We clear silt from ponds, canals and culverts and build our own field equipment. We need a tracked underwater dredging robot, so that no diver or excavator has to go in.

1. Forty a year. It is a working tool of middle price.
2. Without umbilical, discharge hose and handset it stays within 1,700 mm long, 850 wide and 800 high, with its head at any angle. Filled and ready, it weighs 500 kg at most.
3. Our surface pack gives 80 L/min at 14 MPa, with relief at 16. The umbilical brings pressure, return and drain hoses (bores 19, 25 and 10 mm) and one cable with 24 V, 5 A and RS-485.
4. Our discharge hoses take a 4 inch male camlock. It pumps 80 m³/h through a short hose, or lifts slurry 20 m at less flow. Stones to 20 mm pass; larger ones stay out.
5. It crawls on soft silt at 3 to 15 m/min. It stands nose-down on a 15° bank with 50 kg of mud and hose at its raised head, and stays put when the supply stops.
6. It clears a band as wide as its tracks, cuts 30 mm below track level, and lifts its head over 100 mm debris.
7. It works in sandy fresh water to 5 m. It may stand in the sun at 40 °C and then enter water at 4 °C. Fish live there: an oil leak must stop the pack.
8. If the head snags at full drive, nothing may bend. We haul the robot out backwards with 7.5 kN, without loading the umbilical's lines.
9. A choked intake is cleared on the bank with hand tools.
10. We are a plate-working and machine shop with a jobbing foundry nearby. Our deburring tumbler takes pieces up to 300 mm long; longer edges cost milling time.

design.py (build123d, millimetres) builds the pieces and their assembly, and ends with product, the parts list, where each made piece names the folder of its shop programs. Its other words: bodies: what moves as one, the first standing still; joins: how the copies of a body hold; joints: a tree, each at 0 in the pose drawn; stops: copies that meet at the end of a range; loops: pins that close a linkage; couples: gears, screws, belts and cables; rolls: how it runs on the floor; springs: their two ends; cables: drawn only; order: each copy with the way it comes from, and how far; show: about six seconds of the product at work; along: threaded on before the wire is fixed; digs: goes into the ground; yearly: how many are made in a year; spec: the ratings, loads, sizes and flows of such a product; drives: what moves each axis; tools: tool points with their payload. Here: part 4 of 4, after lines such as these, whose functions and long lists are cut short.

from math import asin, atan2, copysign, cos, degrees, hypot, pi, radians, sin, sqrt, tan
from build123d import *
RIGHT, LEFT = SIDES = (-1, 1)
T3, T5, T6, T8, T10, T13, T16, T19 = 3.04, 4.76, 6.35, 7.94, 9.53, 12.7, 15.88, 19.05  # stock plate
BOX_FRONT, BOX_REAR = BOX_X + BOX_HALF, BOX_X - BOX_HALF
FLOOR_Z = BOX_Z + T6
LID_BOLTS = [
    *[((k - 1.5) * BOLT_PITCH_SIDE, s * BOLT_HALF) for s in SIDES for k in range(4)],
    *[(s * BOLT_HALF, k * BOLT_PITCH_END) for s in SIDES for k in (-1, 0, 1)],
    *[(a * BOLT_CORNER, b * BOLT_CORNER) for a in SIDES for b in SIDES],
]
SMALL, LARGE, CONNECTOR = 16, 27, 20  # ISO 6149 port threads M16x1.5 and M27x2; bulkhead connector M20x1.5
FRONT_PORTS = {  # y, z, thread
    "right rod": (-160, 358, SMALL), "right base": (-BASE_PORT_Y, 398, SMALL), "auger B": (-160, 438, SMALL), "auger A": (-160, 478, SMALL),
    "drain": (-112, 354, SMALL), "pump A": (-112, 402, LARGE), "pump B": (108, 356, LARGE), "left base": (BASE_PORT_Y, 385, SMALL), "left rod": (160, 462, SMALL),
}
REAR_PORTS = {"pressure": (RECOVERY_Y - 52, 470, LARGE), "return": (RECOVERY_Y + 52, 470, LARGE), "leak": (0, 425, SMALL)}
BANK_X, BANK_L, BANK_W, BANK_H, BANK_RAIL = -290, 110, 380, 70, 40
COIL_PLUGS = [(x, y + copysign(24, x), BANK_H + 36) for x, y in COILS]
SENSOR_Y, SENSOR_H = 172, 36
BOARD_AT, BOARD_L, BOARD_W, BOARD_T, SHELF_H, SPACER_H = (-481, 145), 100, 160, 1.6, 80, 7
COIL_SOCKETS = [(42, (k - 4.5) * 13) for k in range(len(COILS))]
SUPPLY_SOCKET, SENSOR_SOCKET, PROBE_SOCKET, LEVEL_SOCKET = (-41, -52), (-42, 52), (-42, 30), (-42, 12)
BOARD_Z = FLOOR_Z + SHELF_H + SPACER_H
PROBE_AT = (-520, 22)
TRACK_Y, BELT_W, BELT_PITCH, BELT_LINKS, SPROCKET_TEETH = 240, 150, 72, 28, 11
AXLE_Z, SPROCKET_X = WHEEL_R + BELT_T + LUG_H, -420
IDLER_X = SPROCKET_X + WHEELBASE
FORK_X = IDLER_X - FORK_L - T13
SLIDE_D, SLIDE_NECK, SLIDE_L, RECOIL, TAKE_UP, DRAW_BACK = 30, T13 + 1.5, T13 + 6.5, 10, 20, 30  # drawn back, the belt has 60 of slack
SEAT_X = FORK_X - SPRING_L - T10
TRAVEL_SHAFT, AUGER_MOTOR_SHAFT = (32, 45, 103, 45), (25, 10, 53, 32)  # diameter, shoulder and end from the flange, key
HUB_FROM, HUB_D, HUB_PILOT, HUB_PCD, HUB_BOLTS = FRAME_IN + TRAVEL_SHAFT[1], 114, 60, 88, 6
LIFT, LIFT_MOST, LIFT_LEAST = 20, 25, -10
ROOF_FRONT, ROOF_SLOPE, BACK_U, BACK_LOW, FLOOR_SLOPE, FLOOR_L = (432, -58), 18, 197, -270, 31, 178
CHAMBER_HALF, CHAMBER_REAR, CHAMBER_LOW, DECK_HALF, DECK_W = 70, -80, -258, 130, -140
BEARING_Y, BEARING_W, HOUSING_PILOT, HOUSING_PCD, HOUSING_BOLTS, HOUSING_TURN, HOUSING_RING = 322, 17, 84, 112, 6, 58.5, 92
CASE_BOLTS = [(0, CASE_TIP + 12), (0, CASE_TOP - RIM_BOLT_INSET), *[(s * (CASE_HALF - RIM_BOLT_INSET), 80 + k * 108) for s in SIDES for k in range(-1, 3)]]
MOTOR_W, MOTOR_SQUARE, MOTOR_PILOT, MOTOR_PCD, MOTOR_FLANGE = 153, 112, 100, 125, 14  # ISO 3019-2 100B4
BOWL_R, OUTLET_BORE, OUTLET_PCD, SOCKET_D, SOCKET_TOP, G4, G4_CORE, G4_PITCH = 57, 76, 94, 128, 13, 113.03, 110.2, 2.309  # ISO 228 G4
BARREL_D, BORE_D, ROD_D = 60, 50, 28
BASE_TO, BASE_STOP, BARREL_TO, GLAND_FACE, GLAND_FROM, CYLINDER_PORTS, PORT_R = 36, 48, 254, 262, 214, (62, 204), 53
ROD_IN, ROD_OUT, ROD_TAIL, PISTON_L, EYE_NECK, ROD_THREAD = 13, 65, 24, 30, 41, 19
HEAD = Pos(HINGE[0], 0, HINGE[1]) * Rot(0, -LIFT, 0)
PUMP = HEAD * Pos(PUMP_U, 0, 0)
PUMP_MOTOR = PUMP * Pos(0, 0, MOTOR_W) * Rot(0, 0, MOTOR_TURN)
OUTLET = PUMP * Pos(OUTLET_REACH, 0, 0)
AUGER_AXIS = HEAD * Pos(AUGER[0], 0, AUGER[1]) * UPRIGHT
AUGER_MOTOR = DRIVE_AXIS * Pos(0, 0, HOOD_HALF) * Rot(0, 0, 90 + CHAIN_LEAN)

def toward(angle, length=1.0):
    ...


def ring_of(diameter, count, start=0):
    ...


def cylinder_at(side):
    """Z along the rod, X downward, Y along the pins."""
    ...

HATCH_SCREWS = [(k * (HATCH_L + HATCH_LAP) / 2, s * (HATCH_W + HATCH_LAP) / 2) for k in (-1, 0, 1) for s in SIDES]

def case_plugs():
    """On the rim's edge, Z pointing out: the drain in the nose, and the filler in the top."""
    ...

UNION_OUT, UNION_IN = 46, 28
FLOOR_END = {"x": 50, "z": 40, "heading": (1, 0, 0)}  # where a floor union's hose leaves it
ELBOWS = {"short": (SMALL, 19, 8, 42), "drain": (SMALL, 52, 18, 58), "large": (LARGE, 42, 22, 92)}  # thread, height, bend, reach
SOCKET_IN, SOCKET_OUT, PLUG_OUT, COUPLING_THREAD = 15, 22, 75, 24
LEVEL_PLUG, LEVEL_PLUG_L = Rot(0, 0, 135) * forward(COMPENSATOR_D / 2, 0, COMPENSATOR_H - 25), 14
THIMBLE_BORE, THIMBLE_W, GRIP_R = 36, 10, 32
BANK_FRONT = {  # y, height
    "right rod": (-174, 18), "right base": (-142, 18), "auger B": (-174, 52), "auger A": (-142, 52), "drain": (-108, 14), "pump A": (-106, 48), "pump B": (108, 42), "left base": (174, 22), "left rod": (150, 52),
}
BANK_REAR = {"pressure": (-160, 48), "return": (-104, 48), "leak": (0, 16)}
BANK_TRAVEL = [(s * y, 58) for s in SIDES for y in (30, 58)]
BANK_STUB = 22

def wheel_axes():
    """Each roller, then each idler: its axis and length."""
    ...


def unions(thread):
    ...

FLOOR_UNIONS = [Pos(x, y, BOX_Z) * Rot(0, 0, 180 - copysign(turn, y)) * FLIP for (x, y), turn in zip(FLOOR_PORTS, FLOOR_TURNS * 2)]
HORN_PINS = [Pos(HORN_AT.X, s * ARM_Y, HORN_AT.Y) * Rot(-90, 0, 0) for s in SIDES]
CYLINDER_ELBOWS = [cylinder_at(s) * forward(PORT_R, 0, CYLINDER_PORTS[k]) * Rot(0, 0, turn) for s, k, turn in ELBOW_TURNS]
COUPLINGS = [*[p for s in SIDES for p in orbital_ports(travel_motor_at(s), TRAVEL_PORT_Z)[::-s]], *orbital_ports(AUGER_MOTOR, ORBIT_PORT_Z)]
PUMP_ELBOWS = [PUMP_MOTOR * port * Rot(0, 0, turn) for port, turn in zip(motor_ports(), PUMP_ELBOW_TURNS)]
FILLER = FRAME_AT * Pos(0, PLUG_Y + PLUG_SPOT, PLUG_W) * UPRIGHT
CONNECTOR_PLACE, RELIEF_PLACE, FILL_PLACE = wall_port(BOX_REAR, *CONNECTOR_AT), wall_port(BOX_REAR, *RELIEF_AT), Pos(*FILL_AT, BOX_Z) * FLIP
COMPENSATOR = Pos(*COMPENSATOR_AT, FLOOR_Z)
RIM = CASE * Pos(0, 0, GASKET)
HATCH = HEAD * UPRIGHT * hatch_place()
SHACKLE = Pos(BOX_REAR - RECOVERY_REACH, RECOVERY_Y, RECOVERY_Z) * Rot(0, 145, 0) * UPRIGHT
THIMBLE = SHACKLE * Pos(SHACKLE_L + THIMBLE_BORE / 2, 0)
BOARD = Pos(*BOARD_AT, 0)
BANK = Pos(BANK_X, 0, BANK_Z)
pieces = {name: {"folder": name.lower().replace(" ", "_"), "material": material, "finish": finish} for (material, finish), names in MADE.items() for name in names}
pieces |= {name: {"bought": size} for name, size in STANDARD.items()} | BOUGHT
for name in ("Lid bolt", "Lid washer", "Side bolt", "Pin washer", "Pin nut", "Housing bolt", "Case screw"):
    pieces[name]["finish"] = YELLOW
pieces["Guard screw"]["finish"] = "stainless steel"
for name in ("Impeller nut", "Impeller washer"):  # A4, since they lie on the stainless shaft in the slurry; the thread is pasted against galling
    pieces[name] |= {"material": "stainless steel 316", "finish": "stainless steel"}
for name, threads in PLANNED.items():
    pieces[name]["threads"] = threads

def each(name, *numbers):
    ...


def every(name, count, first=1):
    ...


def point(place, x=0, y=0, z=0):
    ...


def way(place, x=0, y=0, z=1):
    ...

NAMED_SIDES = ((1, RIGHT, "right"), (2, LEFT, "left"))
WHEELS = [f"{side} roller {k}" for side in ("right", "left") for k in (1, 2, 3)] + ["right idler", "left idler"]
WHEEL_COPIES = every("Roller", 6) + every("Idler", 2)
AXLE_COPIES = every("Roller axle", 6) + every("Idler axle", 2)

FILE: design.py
HEAD_WELDMENT = ["Hood-1", "Drive side plate-1", *every("Side tab", 3), *every("Arm plate", 4), *every("Front web", 2), *every("Top web", 2), *every("Under web", 2), *every("Hinge boss", 2),
                 "Screen-1", *every("Screen rib", 4), *every("Screen bar", 4), "Chamber floor-1", *every("Chamber side", 2), "Pump deck-1", "Shoe pad-1"]
bodies = {
    "frame": ["Box floor-1"],
    "head": [*HEAD_WELDMENT, "Bolted side plate-1", *every("Side bolt", 6), *every("Bush", 4), *every("Horn pin", 2), *each("Pin washer", 5, 6), *each("Pin nut", 5, 6), *each("Grease nipple", 5, 6),
             "Hatch-1", *every("Hatch bolt", len(HATCH_SCREWS)), "Case gasket-1", "Case rim-1", "Case cover-1", *every("Case screw", len(CASE_BOLTS)), *every("Case plug", 2), *every("Case plug washer", 2), "Chain shoe-1", "Shoe bolt-1",
             "Housing ring-1", "Auger circlip-1", "End cap-1", "Auger motor ring-1", *every("Auger motor washer", 2), *every("Wear plate screw", 2),
             "Drive housing-1", "Idle housing-1", *every("Housing bolt", 2 * HOUSING_BOLTS), *every("Auger bearing outer", 2), *every("Auger seal", 2), "Auger motor-1", *every("Auger motor screw", 2), "Chain-1",
             "Pump casing-1", "Wear plate-1", *every("Deck bolt", 6), "Seal plate-1", "Seal plate ring-1", "Oil chamber ring-1", "Wear plate ring-1", "Motor ring-1", "Outlet ring-1",
             "Bearing frame-1", *every("Frame screw", 6), "Oil plug washer-1", "Oil plug-1", *every("Pump bearing outer", 2), "Outer spacer-1", "Circlip-1",
             "Seal seat-1", "Seal cup-1", "Pump motor-1", *every("Pump motor bolt", 4), "Outlet socket-1", *every("Socket screw", 3), "Camlock-1", *every("Large elbow", 2), "Drain elbow-1", *each("Stud coupling", 5, 6)],
    "auger": ["Auger tube-1", "Drive stub-1", "Idle stub-1", *every("Left flight", 2), *every("Right flight", 2), "Paddle-1", *every("Auger bearing inner", 2), *every("Auger seal sleeve", 2), "Auger chain wheel-1", "End washer-3", "End bolt-3"],
    "auger motor": ["Auger motor shaft-1", "Motor chain wheel-1", "End washer-4", "End bolt-4"],
    "impeller": ["Pump shaft-1", *every("Pump bearing inner", 2), "Inner spacer-1", "Shaft lock nut-1", "Seal head-1", "Seal bellows-1", "Impeller shim-1", "Impeller key-1", "Impeller-1", "Impeller washer-1", "Impeller nut-1", "Pump motor shaft-1"],
    "shackle": ["Shackle-1", "Shackle pin-1", "Umbilical grip-1"],
}
ACROSS = [0, 1, 0]
joints = [
    {"name": "tilt", "type": "hinge", "on": "frame", "moves": "head", "at": point(HEAD), "axis": ACROSS, "range": [LIFT - LIFT_MOST, LIFT - LIFT_LEAST]},
    {"name": "auger motor", "type": "hinge", "on": "head", "moves": "auger motor", "at": point(AUGER_MOTOR), "axis": ACROSS},
    {"name": "auger", "type": "hinge", "on": "head", "moves": "auger", "at": point(AUGER_AXIS), "axis": ACROSS},
    {"name": "impeller", "type": "hinge", "on": "head", "moves": "impeller", "at": point(PUMP), "axis": way(PUMP, z=-1)},
    {"name": "shackle", "type": "hinge", "on": "frame", "moves": "shackle", "at": point(SHACKLE), "axis": ACROSS, "slack": True},
]
couples = [{"follows": "auger", "drive": "auger motor", "between": ["Auger chain wheel-1", "Motor chain wheel-1"], "belt": "Chain-1"}]
loops, stops, springs = [], [], []
drives = [
    {"joint": "auger motor", "by": ["Auger motor-1", "Auger motor shaft-1"], "rated": 200, "peak": 300, "speed": 450},  # cross-port relief at 11 MPa
    {"joint": "impeller", "by": ["Pump motor-1", "Pump motor shaft-1"], "rated": 55, "peak": 66, "speed": 12000},
]
for k, s, side in NAMED_SIDES:  # the idler gives way when a stone gets into the belt
    bodies[f"{side} fork"] = [f"Fork back-{k}", f"Idler axle-{k}", *[copy for name in ("Fork leg", "Slide bush", "Idler bolt") for copy in every(name, 2, 2 * k - 1)], *[copy for name in ("Wheel bearing inner", "Wheel circlip", "Wheel seal sleeve") for copy in every(name, 2, 2 * k + 11)]]
    joints.append({"name": f"{side} recoil", "type": "slide", "on": "frame", "moves": f"{side} fork", "at": [IDLER_X, s * TRACK_Y, AXLE_Z], "axis": [1, 0, 0], "range": [-RECOIL, 0]})
    stops += [{"joint": f"{side} recoil", "at": 0, "between": [f"Fork back-{k}", f"Tension nut-{4 * k - 3}"]}, {"joint": f"{side} recoil", "at": -RECOIL, "between": [f"Fork back-{k}", f"Recoil stop-{k}"]}]
    springs.append({"copy": f"Recoil spring-{k}", "from": ["frame", [SEAT_X + T10, s * TRACK_Y, AXLE_Z]], "to": [f"{side} fork", [FORK_X, s * TRACK_Y, AXLE_Z]]})
for k, (name, (axis, length)) in enumerate(zip(WHEELS, wheel_axes())):
    bodies[name] = [WHEEL_COPIES[k], *every("Wheel bearing outer", 2, 2 * k + 1), *every("Wheel seal", 2, 2 * k + 1)]
    joints.append({"name": name, "type": "hinge", "on": name.replace("idler", "fork") if "idler" in name else "frame", "moves": name, "at": point(axis), "axis": ACROSS})
for k, s, side in NAMED_SIDES:
    bodies[f"{side} sprocket"] = [*[f"{name}-{k}" for name in ("Travel motor shaft", "Sprocket hub", "Track sprocket", "End washer", "End bolt")], *every("Sprocket bolt", HUB_BOLTS, HUB_BOLTS * (k - 1) + 1)]
    bodies[f"{side} barrel"] = [*[f"{name}-{k}" for name in ("Barrel", "Cylinder base", "Gland", "Wiper", "Rod seal", "Rod guide ring", "Gland ring")], *[copy for name in ("Port boss", "Port ring", "Short elbow") for copy in every(name, 2, 2 * k - 1)], *every("Bush", 2, 2 * k + 3)]
    bodies[f"{side} rod"] = [*[f"{name}-{k}" for name in ("Rod", "Rod ring", "Piston", "Piston seal", "Piston nut", "Stop tube", "Rod eye")], *every("Piston guide ring", 2, 2 * k - 1), f"Bush-{8 + k}"]
    joints += [
        {"name": f"{side} track", "type": "hinge", "on": "frame", "moves": f"{side} sprocket", "at": [SPROCKET_X, s * TRACK_Y, AXLE_Z], "axis": ACROSS},
        {"name": f"{side} cylinder", "type": "hinge", "on": "frame", "moves": f"{side} barrel", "at": point(cylinder_at(s)), "axis": ACROSS},
        {"name": f"{side} rod", "type": "slide", "on": f"{side} barrel", "moves": f"{side} rod", "at": point(cylinder_at(s), z=GLAND_FACE), "axis": way(cylinder_at(s)), "range": [-ROD_IN, ROD_OUT]},
    ]
    loops.append({"between": [f"{side} rod", "head"], "at": point(HORN_PINS[k - 1]), "axis": ACROSS})
    couples.append({"follows": f"{side} idler", "drive": f"{side} track", "between": [f"Idler-{k}", f"Track sprocket-{k}"], "belt": f"Track-{k}"})
    couples += [{"follows": f"{side} roller {j}", "drive": f"{side} track", "between": [f"Roller-{3 * k - 3 + j}", f"Track sprocket-{k}"], "belt": f"Track-{k}"} for j in (1, 2, 3)]
    drives += [  # the brakes are the bank's load-holding valves, which lock the oil in
        {"joint": f"{side} track", "by": [f"Travel motor-{k}", f"Travel motor shaft-{k}"], "rated": 300, "peak": 400, "speed": 120, "brake": True},
        {"joint": f"{side} rod", "by": [f"Barrel-{k}", f"Piston-{k}"], "rated": 6700, "peak": 21500, "speed": 20, "brake": True},  # pulling, at 5 and at 16 MPa
    ]

WELDS = [  # MIG fillets, and butt welds at the auger's stubs; TIG on the cylinders, and on the hinge bosses from between the arm's plates
    ("Box wall-1", "Box floor-1"), ("Box flange-1", "Box wall-1"), ("Board shelf-1", "Box floor-1"),
    *[("Recovery eye-1", other) for other in ("Box floor-1", "Box wall-1", "Box flange-1")],
    *[(riser, other) for riser in every("Riser", 2) for other in ("Box floor-1", *every("Cross tube", 2))],
    ("Counterweight-1", "Cross tube-1"),
    *[(rib, other) for rib in (*every("Screen rib", 4), *every("Screen bar", 4)) for other in ("Hood-1", "Screen-1")],
    *[(piece, "Hood-1") for piece in ("Drive side plate-1", *every("Side tab", 3), *every("Arm plate", 4), *every("Front web", 2), "Screen-1", "Chamber floor-1", "Pump deck-1")],
    ("Chamber floor-1", "Pump deck-1"), ("Case cover-1", "Case rim-1"), ("Shoe pad-1", "Drive side plate-1"),
    *[(piece, "Auger tube-1") for piece in ("Drive stub-1", "Idle stub-1", *every("Left flight", 2), *every("Right flight", 2), "Paddle-1")],
    ("Left flight-1", "Left flight-2"), ("Right flight-1", "Right flight-2"), ("Paddle-1", "Left flight-2"), ("Paddle-1", "Right flight-1"),
]
PRESSED = [("Bush-9", "Rod eye-1"), ("Bush-10", "Rod eye-2"), ("Seal cup-1", "Seal plate-1"), ("Seal bellows-1", "Pump shaft-1"), ("End cap-1", "Idle housing-1"), ("Horn pin-1", "Arm plate-2"), ("Horn pin-2", "Arm plate-3")]
for k, s, side in NAMED_SIDES:
    both = (2 * k - 1, 2 * k)
    WELDS += [
        (f"Bank rail-{k}", "Box floor-1"), (f"Recoil stop-{k}", f"Spring seat-{k}"), (f"Cylinder base-{k}", f"Barrel-{k}"),
        *[(f"Inner frame plate-{k}", other) for other in (*every("Cross tube", 2), *each("Motor rib", *both))],
        *[(f"{a}-{k}", f"{b} frame plate-{k}") for a in ("Frame top", "Tension bulkhead") for b in ("Inner", "Outer")],
        *[(f"{a} cheek-{k}", b) for a in ("Inner", "Outer") for b in ("Box wall-1", "Box floor-1", f"Cheek cap-{k}")],
        *[(f"{a}-{k}", plate) for a in ("Front web", "Top web", "Under web", "Hinge boss") for plate in each("Arm plate", *both)],
        *[(f"Chamber side-{k}", b) for b in ("Hood-1", "Chamber floor-1", "Pump deck-1")],
        *[(leg, f"Fork back-{k}") for leg in each("Fork leg", *both)],
        *[(boss, f"Barrel-{k}") for boss in each("Port boss", *both)],
    ]
    housing, shaft = (("Drive housing-1", "Drive stub-1"), ("Idle housing-1", "Idle stub-1"))[k - 1]
    PRESSED += [
        *[(f"Bush-{j}", f"Hinge boss-{k}") for j in both], *[(f"Bush-{j + 4}", f"Cylinder base-{k}") for j in both],
        (f"Auger seal-{k}", housing), (f"Auger seal sleeve-{k}", shaft), (f"Auger bearing inner-{k}", shaft), (f"Pump bearing inner-{k}", "Pump shaft-1"),
        *[(pin, f"Outer cheek-{k}") for pin in each("Cheek pin", k, k + 2)],
    ]
for k, (wheel, pin) in enumerate(zip(WHEEL_COPIES, AXLE_COPIES)):
    PRESSED += [pair for j in (2 * k + 1, 2 * k + 2) for pair in ((f"Wheel bearing outer-{j}", wheel), (f"Wheel seal-{j}", wheel), (f"Wheel seal sleeve-{j}", pin), (f"Wheel bearing inner-{j}", pin))]
joins = [*[[*pair, "weld"] for pair in WELDS], *[[*pair, "press"] for pair in PRESSED], ["Leak probe-1", "Box floor-1", "glue"], ["Remote base-1", "Lid-1", "rests"],
         ["Umbilical grip-1", "Shackle-1", "linked"], *[[ring, "Remote case-1", "linked"] for ring in every("Strap ring", 2)]]

UP, DOWN, AHEAD, BEHIND = [0, 0, 1], [0, 0, -1], [1, 0, 0], [-1, 0, 0]
HEAD_UP, HEAD_DOWN, HEAD_AHEAD, HEAD_BEHIND = way(HEAD), way(HEAD, z=-1), way(HEAD, 1, 0, 0), way(HEAD, -1, 0, 0)
FROM_RIGHT, FROM_LEFT = [0, RIGHT, 0], [0, LEFT, 0]


def put(names, source=None, travel=60, **more):
    step = {"put": [names] if isinstance(names, str) else list(names), **more}
    return step | {"from": source, "travel": travel} if source else step


def unit_of(name, steps, source=None, travel=60, **more):
    """Built on the bench, then put in."""
    return [{"group": name, "steps": steps}, put("@" + name, source, travel, **more)]


def rings(name, k):
    return [f"{name} bearing inner-{k}", f"{name} bearing outer-{k}"]


def cassette(name, k):
    return [f"{name} seal-{k}", f"{name} seal sleeve-{k}"]


def wheel_steps(k, s):
    out, inward = [0, s, 0], [0, -s, 0]
    return [
        put(WHEEL_COPIES[k]), put(rings("Wheel", 2 * k + 1), out, 40), put(AXLE_COPIES[k], inward, 130), put(rings("Wheel", 2 * k + 2), inward, 40),
        put(every("Wheel circlip", 2, 2 * k + 1), in_place="opened"), put(cassette("Wheel", 2 * k + 1), out, 30), put(cassette("Wheel", 2 * k + 2), inward, 30),
    ]


def track_steps(k, s, side):
    out, inward, first = [0, s, 0], [0, -s, 0], 3 * (k - 1)
    nut = lambda j: f"Tension nut-{4 * (k - 1) + j}"
    tensioner = [
        put(f"Fork back-{k}"), put(f"Fork leg-{2 * k - 1}", out), put(f"Fork leg-{2 * k}", inward), put(f"Tension rod-{k}", BEHIND), put(nut(1), AHEAD, 30), put(f"Recoil spring-{k}", BEHIND, 280),
        *unit_of(f"{side} spring seat", [put(f"Spring seat-{k}"), put(f"Recoil stop-{k}", AHEAD)], BEHIND, 270), put(nut(2), BEHIND, 130), put(nut(3), BEHIND, 80), *unit_of(f"{side} idler wheel", wheel_steps(5 + k, s), AHEAD, 160),
    ]
    return [
        *unit_of(f"{side} tensioner", tensioner, AHEAD, 520), put(nut(4), BEHIND, 45),
        put(f"Slide bush-{2 * k - 1}", out, 20), put(f"Slide bush-{2 * k}", inward, 20), put(f"Idler bolt-{2 * k - 1}", out, 45), put(f"Idler bolt-{2 * k}", inward, 45),
        *[step for j in range(first, first + 3) for step in unit_of(f"roller {j + 1}", wheel_steps(j, s), DOWN, 100)],
        put(each("Roller bolt", *range(2 * first + 1, 2 * first + 7, 2)), out, 30), put(each("Roller bolt", *range(2 * first + 2, 2 * first + 8, 2)), inward, 30),
        put([f"Travel motor-{k}", f"Travel motor shaft-{k}"], path=[[0, -(TRAVEL_SHAFT[2] + 3) * s, 0], [-180, 0, 0]]), put(every("Travel motor screw", 4, 4 * k - 3), inward, 33), put(every("Stud coupling", 2, 2 * k - 1), BEHIND, 15),
        put(f"Sprocket hub-{k}", out, 130), put(f"Track sprocket-{k}", out, 90), put(every("Sprocket bolt", HUB_BOLTS, HUB_BOLTS * (k - 1) + 1), out), put(f"End washer-{k}", out), put(f"End bolt-{k}", out),
        put(f"Track-{k}", in_place="wound"),  # the idler is drawn back by DRAW_BACK; the belt is hung on the sprocket and its horns are levered over the idler
        put(every("Guard spacer", 4, 4 * k - 3), out), put(f"Guard-{k}", out), put(every("Guard screw", 4, 4 * k - 3), out),
    ]


def arm_steps(k, s):
    return [put(f"Arm plate-{2 * k}"), put([f"Front web-{k}", f"Top web-{k}", f"Under web-{k}"], [0, s, 0]), put(f"Arm plate-{2 * k - 1}", [0, s, 0]), put(f"Hinge boss-{k}", [0, s, 0], 70)]


def cylinder_steps(k, s, side):
    out, back, below = way(cylinder_at(s)), way(cylinder_at(s), z=-1), way(cylinder_at(s), 1, 0, 0)
    gland = [put(f"Gland-{k}"), put([f"Wiper-{k}", f"Rod seal-{k}", f"Rod guide ring-{k}", f"Gland ring-{k}"], in_place="opened")]  # the O-ring is stretched on, the others are folded in
    ram = [put(f"Rod-{k}"), put(f"Stop tube-{k}", back, 110), put(f"Rod ring-{k}", back, 70), put(f"Piston-{k}", back, 70), put([f"Piston seal-{k}", *every("Piston guide ring", 2, 2 * k - 1)], in_place="opened"), put(f"Piston nut-{k}", back, 40)]
    return [
        put(f"Barrel-{k}"), put(f"Cylinder base-{k}", back, 30), put(every("Port boss", 2, 2 * k - 1), below, 20), put(f"Bush-{2 * k + 3}", [0, s, 0], 35), put(f"Bush-{2 * k + 4}", [0, -s, 0], 35),
        *unit_of(f"{side} ram", ram, out, 220), *unit_of(f"{side} gland", gland, out, 100),
        *unit_of(f"{side} eye", [put(f"Rod eye-{k}"), put(f"Bush-{8 + k}", FROM_LEFT, 35)], out, 30), put(every("Port ring", 2, 2 * k - 1), below, 20), put(every("Short elbow", 2, 2 * k - 1), below, 20),
    ]


chassis_steps = [
    put("Inner frame plate-1"), put(every("Cross tube", 2), FROM_LEFT), put("Counterweight-1", FROM_LEFT, 350), put("Inner frame plate-2", FROM_LEFT), put(every("Riser", 2), UP),
    *[step for k, s, side in NAMED_SIDES for step in (put([f"Frame top-{k}", f"Tension bulkhead-{k}", *every("Motor rib", 2, 2 * k - 1)], [0, s, 0]), put(f"Outer frame plate-{k}", [0, s, 0]))],
    put("Box floor-1", UP), put([*every("Bank rail", 2), "Board shelf-1"], UP), *unit_of("box ring", [put("Box wall-1"), put("Box flange-1", UP)], UP, 100), put("Recovery eye-1", BEHIND),
    put(every("Inner cheek", 2), AHEAD), put(every("Cheek cap", 2), UP), put(every("Outer cheek", 2), AHEAD, 300),
]

box_steps = [
    put([*every("Small union", 7), *every("Large union", 2)], AHEAD, 35), put([*every("Small union nut", 7), *every("Large union nut", 2)], path=[[-40, 0, 0], [-40, 0, 0], [0, 0, 220]]),
    put(["Small union-8", *each("Large union", 3, 4), "Umbilical socket-1", "Relief valve-1"], BEHIND, 35), put(["Small union nut-8", *each("Large union nut", 3, 4, 5), "Connector nut-1"], path=[[60, 0, 0], [0, 0, 160]]),
    put([*every("Floor union", 4), "Fill valve-1"], DOWN, 35), put(every("Small union nut", 5, 9), UP, 35),
    put("Valve bank-1", UP, 220), put(every("Bank screw", 4), UP, 90), put("Compensator-1", UP, 240), put("Small union nut-14", DOWN, 35), put("Leak probe-1", UP, 220),
    put(every("Board spacer", 4), UP, 130), put("Driver board-1", UP, 130), put(every("Board screw", 4), UP, 130),
]
auger_steps = [
    put("Auger tube-1"), put("Paddle-1", HEAD_AHEAD),
    *[put(f"{hand} flight-{j}", (HEAD_UP, HEAD_DOWN)[(j + (hand == "Left")) % 2], 120) for hand, j in (("Left", 2), ("Left", 1), ("Right", 1), ("Right", 2))],
    put("Drive stub-1", FROM_RIGHT), put("Idle stub-1", FROM_LEFT),
]
cartridge_steps = [
    put("Pump shaft-1"), put(rings("Pump", 1), HEAD_DOWN, 220), put(["Inner spacer-1", "Outer spacer-1"], HEAD_DOWN, 200), put(rings("Pump", 2), HEAD_DOWN, 170), put("Shaft lock nut-1", HEAD_DOWN, 150),
]
pump_steps = [
    put("Pump casing-1"), *unit_of("seal plate", [put("Seal plate-1"), put("Seal plate ring-1", in_place="opened"), put(["Seal seat-1", "Seal cup-1"], HEAD_DOWN, 40)], HEAD_UP), put("Oil chamber ring-1", HEAD_UP, 20),
    put("Bearing frame-1", HEAD_UP), put(every("Frame screw", 6), HEAD_UP, 35), *unit_of("cartridge", cartridge_steps, HEAD_UP, 280),
    put("Circlip-1", in_place="opened"),  # it is squeezed shut with pliers and springs open in its groove
    put(["Seal head-1", "Seal bellows-1"], HEAD_DOWN, 110), put("Impeller shim-1", HEAD_DOWN, 110), put("Impeller key-1", path=[way(HEAD, 10, 0, 0), way(HEAD, z=-90)]), put("Impeller-1", HEAD_DOWN, 90), put("Impeller washer-1", HEAD_DOWN), put("Impeller nut-1", HEAD_DOWN),
    *unit_of("wear plate", [put("Wear plate-1"), put("Wear plate ring-1", in_place="opened")], HEAD_DOWN, 40), put(every("Wear plate screw", 2), HEAD_DOWN, 30),
    put("Oil plug washer-1", way(FILLER), 20), put("Oil plug-1", way(FILLER), 20),
    put("Motor ring-1", HEAD_UP, 20), put(["Pump motor-1", "Pump motor shaft-1"], HEAD_UP, 70), *[put(f"Pump motor bolt-{j + 1}", path=[way(HEAD, z=32), way(PUMP_MOTOR, 2 * x, 2 * y, 0)]) for j, (x, y) in enumerate(ring_of(MOTOR_PCD, 4, 45))],
    put("Outlet ring-1", HEAD_UP, 20), put("Outlet socket-1", HEAD_UP), put(every("Socket screw", 3), HEAD_UP, 90), put("Camlock-1", HEAD_UP),
    *[put(name, way(place), 20) for name, place in zip(("Large elbow-1", "Large elbow-2", "Drain elbow-1"), PUMP_ELBOWS)],
]
head_steps = [
    put("Hood-1"), *unit_of("screen", [put("Screen-1"), put(every("Screen rib", 4), HEAD_BEHIND), put(every("Screen bar", 4), HEAD_BEHIND)], HEAD_AHEAD, 240),
    put(every("Side tab", 3), FROM_LEFT), put("Drive side plate-1", FROM_RIGHT), put("Shoe pad-1", FROM_RIGHT),
    put("Chamber floor-1", HEAD_BEHIND), put("Chamber side-1", FROM_RIGHT), put("Chamber side-2", FROM_LEFT), put("Pump deck-1", HEAD_BEHIND),
    *[step for k, s, side in NAMED_SIDES for step in unit_of(f"{side} arm", arm_steps(k, s), way(HEAD, -0.6, 0, 0.8), 80)],
    put(each("Bush", 1, 4), FROM_RIGHT, 35), put(each("Bush", 2, 3), FROM_LEFT, 35),
    *unit_of("auger weldment", auger_steps, path=[[0, 58, 0], way(HEAD, 260, 0, -40)]), put("Bolted side plate-1", FROM_LEFT), put(every("Side bolt", 6), FROM_LEFT, 35),
    *unit_of("drive housing", [put("Drive housing-1"), put(cassette("Auger", 1), FROM_LEFT, 20), put("Housing ring-1", FROM_LEFT, 20)], FROM_RIGHT, 70), put(every("Housing bolt", HOUSING_BOLTS), FROM_RIGHT, 30),
    put(rings("Auger", 1), FROM_RIGHT), put("Auger circlip-1", in_place="opened"),
    *unit_of("idle housing", [put("Idle housing-1"), put(cassette("Auger", 2), FROM_RIGHT, 20)], FROM_LEFT), put(every("Housing bolt", HOUSING_BOLTS, HOUSING_BOLTS + 1), FROM_LEFT, 30),
    put(rings("Auger", 2), FROM_LEFT), put("End cap-1", FROM_LEFT, 20),
    put("Auger motor ring-1", FROM_LEFT, 20), put(["Auger motor-1", "Auger motor shaft-1"], path=[[0, 18, 0], way(AUGER_MOTOR, 25, 0, 0), [0, 130, 0]]),
    put(every("Auger motor washer", 2), FROM_RIGHT, 50), put(every("Auger motor screw", 2), FROM_RIGHT, 50),
    put(each("Stud coupling", 5, 6), way(AUGER_MOTOR, 1, 0, 0), 20), put(["Auger chain wheel-1", "Motor chain wheel-1"], FROM_RIGHT),
    put(each("End washer", 3, 4), FROM_RIGHT), put(each("End bolt", 3, 4), FROM_RIGHT), put("Chain-1", in_place="wound"), put("Chain shoe-1", FROM_RIGHT), put("Shoe bolt-1", FROM_RIGHT),
    put("Case gasket-1", FROM_RIGHT, 70), *unit_of("chain case", [put("Case rim-1"), put("Case cover-1", FROM_RIGHT)], FROM_RIGHT, 70),
    *[put(each("Case screw", *numbers), path=[[0, 18, 0], way(HEAD, u, 0, w)]) for numbers, u, w in (((1, 3, 7, 8), 220, -20), ((4,), 250, 60), ((5, 6), -200, -60), ((2, 9, 10), 40, 160))],
    *[put(f"{name}-{j + 1}", way(RIM * place), 15) for j, place in enumerate(case_plugs()) for name in ("Case plug washer", "Case plug")],
    put("Hatch-1", way(HATCH), 20), put(every("Hatch bolt", len(HATCH_SCREWS)), way(HATCH), 20),
    *unit_of("pump", pump_steps, HEAD_UP, 250), put(every("Deck bolt", 6), HEAD_DOWN, 40),
]
order = [
    *chassis_steps, *box_steps, *[step for named in NAMED_SIDES for step in track_steps(*named)],
    *unit_of("head unit", head_steps, AHEAD, 300),
    *[step for k, s, side in NAMED_SIDES for step in unit_of(f"{side} cylinder unit", cylinder_steps(k, s, side), UP, 130)],
    put(each("Cheek pin", 1, 3), FROM_RIGHT, 110), put([*each("Cheek pin", 2, 4), "Horn pin-2"], FROM_LEFT, 110), put("Horn pin-1", FROM_LEFT, 85),
    put(each("Pin washer", 1, 3), FROM_LEFT, 28), put(each("Pin nut", 1, 3), FROM_LEFT, 25), put(each("Pin washer", 2, 4, 5, 6), FROM_RIGHT, 28), put(each("Pin nut", 2, 4, 5, 6), FROM_RIGHT, 25),
    put(each("Grease nipple", 1, 3, 5, 6), FROM_LEFT, 12), put(each("Grease nipple", 2, 4), FROM_RIGHT, 12),
    *unit_of("tether", [put("Shackle-1"), put("Umbilical grip-1", along="Shackle-1")], BEHIND), put("Shackle pin-1", way(SHACKLE), 55), put("Umbilical plug-1", BEHIND, 30),
    put("Lid seal-1", UP, 20), put("Lid-1", UP, 50), put(every("Lid washer", len(LID_BOLTS)), UP, 10), put(every("Lid bolt", len(LID_BOLTS)), UP, 30), put("Bleed plug washer-1", UP, 10), put("Bleed plug-1", UP, 15),
    put(["Remote base-1", "Remote case-1", "Remote guard-1", *every("Joystick", 2), *every("Toggle", 3), "Stop button-1", "Key switch-1", *every("Strap ring", 2), "Rear strap-1", "Front strap-1", "Neck pad-1", "Harness ring-1"], [0, -0.6, 0.8], 100),
]

# Supplies. Oil: 80 L/min at 14 MPa (relief at 16) from the 22 kW surface pack, by the umbilical's pressure, return and leak hoses to the valve bank.
#   Its five sections feed the right and left travel motor (4 L/min each), both cylinders in parallel, the auger motor (15 L/min) and the pump motor (56 L/min).
#   Load-holding valves in the bank brake the tracks and the head.
#   The box is filled from below, its rear raised, until the bleed in the lid runs clear; then the plug is closed and the compensator pumped half full.
#   A level that nears either end stops the pack, so the relief valve opens only if a line bursts. Full, the box has little lift, and without its counterweight the robot would stand an estimated 18 degrees downhill with its load in water, and 15 in sludge; the counterweight adds a thin margin.
# 24 V, 5 A from the surface by the umbilical's cable (with RS-485) and its subsea connector to the driver board, behind its fuse; the board makes its own 5 V.
#   Each of the ten valve coils (0.8 A, five at a time) has a switch on the board and a lead; the pressure sensor, the compensator's level sensor and the leak probe have an input and a lead.
#   The stop button on the remote opens the 24 V and the pack's contactor at the surface, and the spools spring to centre.
HOSE, TUBE, LEAD = "black rubber", "zinc steel", "grey plastic"
BASE_HOSE = 12  # compact hose SAE 100R17 DN5 in its guard, 21 MPa, for 2.4 L/min; with the head down it bends on R46


def leaving(body, place, x=0, y=0, z=0, heading=(0, 0, 1)):
    return [body, point(place, x, y, z), way(place, *heading)]


def arriving(body, place, x=0, y=0, z=0, heading=(0, 0, 1)):
    return leaving(body, place, x, y, z, [-v for v in heading])


def elbow_end(kind):
    return {"x": ELBOWS[kind][3], "z": ELBOWS[kind][1], "heading": (1, 0, 0)}


def cable(d, finish, *through):
    return {"d": d, "finish": finish, "through": [p if isinstance(p[0], str) else ["frame", list(p)] for p in through]}


def via(body, x, y, z, *heading):
    return [body, [x, y, z], list(heading)]


def bent_line(d, finish, radius, *corners):
    path = FilletPolyline(*corners, radius=radius)
    stations = [(edge, t) for edge in path.order_edges() for t in ((0,) if edge.geom_type == GeomType.LINE else (0, 0.5))]
    return cable(d, finish, *[via("frame", *(edge @ t), *(edge % t)) for edge, t in stations], via("frame", *(path @ 1), *(path % 1)))


def travel_tube(port, union):  # from the bank to a floor union, with 26 or more of straight beyond each nut
    start, end = Vector(point(BANK, -BANK_L / 2 - BANK_STUB, *port)), Vector(point(union, z=-UNION_IN))
    knee = [start - Vector(35, 0, 0)] * (abs(start.Y - end.Y) > 1)
    return bent_line(8, TUBE, 28, start, *knee, Vector(end.X, end.Y, start.Z), end)


def travel_hose(union, coupling, rear):  # its loop takes up the weldment's tolerance, and lets either end be drawn off
    start, heading = map(Vector, leaving("frame", union, **FLOOR_END)[1:])
    end = Vector(point(coupling, z=24))
    return bent_line(13, HOSE, 52, start, start + heading * ((rear - start.X) / heading.X), Vector(rear, end.Y, end.Z), end)


def spiral(d, finish, through, r, pitch, side=Vector(0, 1, 0), hand=1):
    """A strand wound round the last stretch of a line that stays on one body, starting on that side of it."""
    stretches = [(a, b) for a, b in zip(through, through[1:]) if a[0] == b[0]]
    body, points = stretches[-1][0][0], []
    handle = lambda a, b, sign: Vector(a[1]) + Vector(a[2]).normalized() * (sign * (Vector(b[1]) - Vector(a[1])).length / 3)
    middle = Wire([Edge.make_bezier(tuple(a[1]), handle(a, b, 1), handle(b, a, -1), tuple(b[1])) for a, b in stretches if a[0] == body])
    quarters = round(4 * middle.length / pitch)
    for k in range(quarters + 1):
        run = middle % (k / quarters)
        out = (side - run * side.dot(run)).normalized()
        side = run.cross(out) * hand
        points.append(leaving(body, Pos(middle @ (k / quarters) + out * r), heading=tuple((run * pitch + side * (2 * pi * r)).normalized())))
    return cable(d, finish, *points)


WALL = unions(SMALL) | unions(LARGE)
from_wall = lambda name: leaving("frame", WALL[name], z=UNION_OUT)
bank_port = lambda s, y, z: leaving("frame", BANK, s * (BANK_L / 2 + BANK_STUB), y, z, (s, 0, 0))
tube_d = lambda name: 16 if name in unions(LARGE) else 10
SLEEVE = [(-918, -130, 330), (-962, -190, 238), (-948, -270, 148), (-850, -378, 62), (-682, -477, 37), (-441, -616, 37), (-283, -735, 37), (-161, -861, 37), (-78, -981, 37), (-20, -1130, 37)]
SLEEVE_WAY = (-0.6, -0.3, -0.74)
MOUTH = Location(Plane(SLEEVE[0], x_dir=Vector(0, 1, 0).cross(Vector(SLEEVE_WAY)), z_dir=SLEEVE_WAY))
TIE, TIE_R = MOUTH * Pos(2, 9, -45), 39
into_sleeve = lambda x, y: leaving("frame", MOUTH, x, y)
GRIPPED = [into_sleeve(0, 0), via("frame", *SLEEVE[1], -0.1, -0.7, -0.8), via("frame", *SLEEVE[2], 0.4, -0.7, -0.7)]
GRIP_NECK = Vector(way(MOUTH, *toward(225)))
PLUG_Z = BOARD_Z + BOARD_T + 12
from_socket = lambda at: leaving("frame", BOARD, *at, PLUG_Z)
head_hoses = [
    cable(26, HOSE, from_wall("pump A"), via("head", 215, -116, 408, 1, 0, 0.1), via("head", 296, -92, 500, 0, 0.1, 1), arriving("head", PUMP_ELBOWS[0], **elbow_end("large"))),
    cable(26, HOSE, from_wall("pump B"), via("head", 145, 115, 371, 1, 0.1, 0.6), via("head", 193, 113, 446, 0.1, -0.1, 1), via("head", 169, 97, 520, -0.9, -0.4, 1),
          arriving("head", PUMP_ELBOWS[1], **elbow_end("large"))),
    cable(16, HOSE, from_wall("drain"), via("head", 200, -122, 376, 1, 0, 0.3), via("head", 305, -60, 440, 0.4, 0.8, 0.5), via("head", 312, 10, 535, -0.2, 0.3, 1), arriving("head", PUMP_ELBOWS[2], **elbow_end("drain"))),
    cable(16, HOSE, from_wall("auger A"), via("frame", 144, -126, 512, 0.5, 0.5, 1), via("frame", 215, -129, 568, 1, -0.4, 0), via("frame", 274, -174, 519, 0.1, -0.5, -1), via("frame", 302, -183, 469, 1, 0, -0.7),
          arriving("head", COUPLINGS[4], z=24)),
    cable(16, HOSE, from_wall("auger B"), via("frame", 112, -141, 395, 0.5, 0.1, -1), via("frame", 206, -140, 325, 1, 0, 0.1), via("head", 307, -162, 417, 1, -0.4, 0.7),  # it loops past the hinge, so tilting doesn't stretch it
          arriving("head", COUPLINGS[5], z=24)),
    cable(BASE_HOSE, HOSE, from_wall("right base"), via("frame", 124, -192, 426, 1, -1.1, 0.3), arriving("right barrel", CYLINDER_ELBOWS[0], **elbow_end("short"))),
    cable(14, HOSE, from_wall("right rod"), via("frame", 117, -198, 385, 0.8, -1, 0.4), via("right barrel", 266, -236, 414, 1, 0.3, 0.2), arriving("right barrel", CYLINDER_ELBOWS[1], **elbow_end("short"))),
    cable(BASE_HOSE, HOSE, from_wall("left base"), via("frame", 124, 192, 421, 1, 1.1, 0.5), arriving("left barrel", CYLINDER_ELBOWS[2], **elbow_end("short"))),
    cable(14, HOSE, from_wall("left rod"), via("left barrel", 172, 145, 478, 1, -0.5, 0.2), arriving("left barrel", CYLINDER_ELBOWS[3], **elbow_end("short"))),
]
cables = [
    *head_hoses,
    *[travel_hose(*line) for line in zip(FLOOR_UNIONS, COUPLINGS, (BOX_REAR + 36, BOX_REAR + 4) * 2)],
    *[cable(tube_d(name), TUBE, bank_port(1, *BANK_FRONT[name]), leaving("frame", WALL[name], z=-UNION_IN)) for name in FRONT_PORTS],
    *[cable(tube_d(name), TUBE, bank_port(-1, *BANK_REAR[name]), leaving("frame", WALL[name], z=-UNION_IN)) for name in REAR_PORTS],
    *[travel_tube(port, union) for port, union in zip(BANK_TRAVEL, FLOOR_UNIONS)],
    *[cable(4, LEAD, from_socket(socket), via("frame", BANK_X - 112 + 3 * k, (BOARD_AT[1] + socket[1] + plug[1]) / 2, PLUG_Z + 32, 0.6, (plug[1] - BOARD_AT[1] - socket[1]) / 100, 0), *[leaving("frame", BANK, x, *plug[1:], (1, 0, 0)) for x in (-BANK_L / 2, plug[0] - 10)])
      for k, (socket, plug) in enumerate(zip(COIL_SOCKETS, COIL_PLUGS))],
    cable(4, LEAD, from_socket(SENSOR_SOCKET), via("frame", BANK_X - 146, SENSOR_Y + 50, PLUG_Z + 50, 1, 0, 0), arriving("frame", BANK, 0, SENSOR_Y, BANK_H + SENSOR_H)),
    cable(4, LEAD, from_socket(PROBE_SOCKET), via("frame", PROBE_AT[0], BOARD_AT[1] - 60, PLUG_Z + 45, 0, -1, 0), via("frame", *PROBE_AT, FLOOR_Z + 14, 0, 0, -1)),
    cable(4, LEAD, from_socket(LEVEL_SOCKET), via("frame", BANK_X - 160, BOARD_AT[1] - 20, PLUG_Z + 68, 1, -0.3, 0), via("frame", BANK_X + 25, 110, PLUG_Z + 68, 1, -0.1, 0), arriving("frame", COMPENSATOR * LEVEL_PLUG, z=LEVEL_PLUG_L)),
    cable(10, HOSE, from_socket(SUPPLY_SOCKET), via("frame", BOX_REAR + 92, 45, PLUG_Z + 48, 0.3, -1, 0), via("frame", BOX_REAR + 84, -22, PLUG_Z + 5, -0.6, -1, -1), leaving("frame", CONNECTOR_PLACE, z=-SOCKET_IN)),
    cable(28, HOSE, from_wall("pressure"), via("frame", -728, -113, 478, -1, 0.6, 0), via("frame", -848, -93, 424, -1, -0.4, -0.7), into_sleeve(5, -17)),
    cable(30, HOSE, from_wall("return"), via("frame", -758, -22, 454, -1, 0.2, -0.2), via("frame", -871, -62, 406, -0.9, -1, -0.9), into_sleeve(11, 12)),
    cable(16, HOSE, from_wall("leak"), via("frame", -760, 32, 419, -1, 0, -0.1), via("frame", -873, -30, 381, -0.4, -1, -0.5), into_sleeve(-13, 18)),
    cable(10, HOSE, leaving("frame", CONNECTOR_PLACE, z=PLUG_OUT), via("frame", -758, -8, 411, -1, 0.4, 0), via("frame", -863, -45, 387, -0.6, -1, -0.4), into_sleeve(-18, 0)),
    cable(8, "black plastic", ["shackle", point(THIMBLE, (THIMBLE_BORE + THIMBLE_W) / 2)], point(Pos(Vector(SLEEVE[0]) + GRIP_NECK * GRIP_R))),  # the grip's tether is taut: whichever way the umbilical is pulled, each of its lines keeps slack
    *[spiral(3, "stainless steel", GRIPPED, GRIP_R, 80, GRIP_NECK, hand) for hand in SIDES],  # the grip's mesh, which the pull draws tight on the bundle under the sleeve
    cable(72, "#44604e rubber", *GRIPPED, *SLEEVE[3:]),
    cable(4, "black plastic", *[leaving("frame", TIE * Rot(0, 0, angle), TIE_R, heading=(0, 1, 0)) for angle in range(0, 361, 60)], leaving("frame", TIE, TIE_R + 4, 16, heading=(0.4, 1, 0))),  # a tie round the hoses, with its tail
    *[spiral(2, "#46464c plastic", hose["through"], hose["d"] / 2, 20) for hose in head_hoses],
]

product = {
    "name": "Tracked underwater dredging robot",
    "yearly": 40,
    "pieces": pieces,
    "bodies": bodies,
    "joins": joins,
    "joints": joints,
    "stops": stops,
    "springs": springs,
    "loops": loops,
    "couples": couples,
    "drives": drives,
    "rolls": {"along": AHEAD, "wheels": [["right track", "Track sprocket-1"], ["left track", "Track sprocket-2"]]},  # the belts touch the floor and the sprockets drive them
    "cables": cables,
    "order": order,
    "show": [
        {"move": {"right rod": 36, "auger motor": 540}, "seconds": 2},
        {"move": {"roll": 400, "auger motor": 1620, "impeller": 3600}, "seconds": 3, "steady": True},
        {"move": {"right rod": -12}, "seconds": 1.5},
    ],
    "digs": ["Hood-1", "Drive side plate-1", "Bolted side plate-1"],
    "tools": [{"on": "Auger tube-1", "at": point(AUGER_AXIS), "payload_kg": 50}],  # mud in the hood and the discharge hose
    "spec": {
        "grams": 410000,
        "volts": 24,
        "ip": 68,
        "loads": [{"on": "Recovery eye-1", "newtons": 7500, "way": BEHIND}, *[{"in": barrel, "bar": 160} for barrel in every("Barrel", 2)], {"in": "Pump casing-1", "bar": 3}],
        "flows": [
            {"of": "water", "bar": 2, "in": point(HEAD, BACK_U - 5, 0, DECK_W - 65), "out": point(OUTLET, z=SOCKET_TOP + 60), "bore": 30},
            *[{"of": "oil", "bar": 160, "in": point(cylinder_at(s), PORT_R - 4, 0, z), "out": point(cylinder_at(s), BORE_D / 2 - 4, 0, z), "bore": 5} for s in SIDES for z in CYLINDER_PORTS],
        ],
    },
}
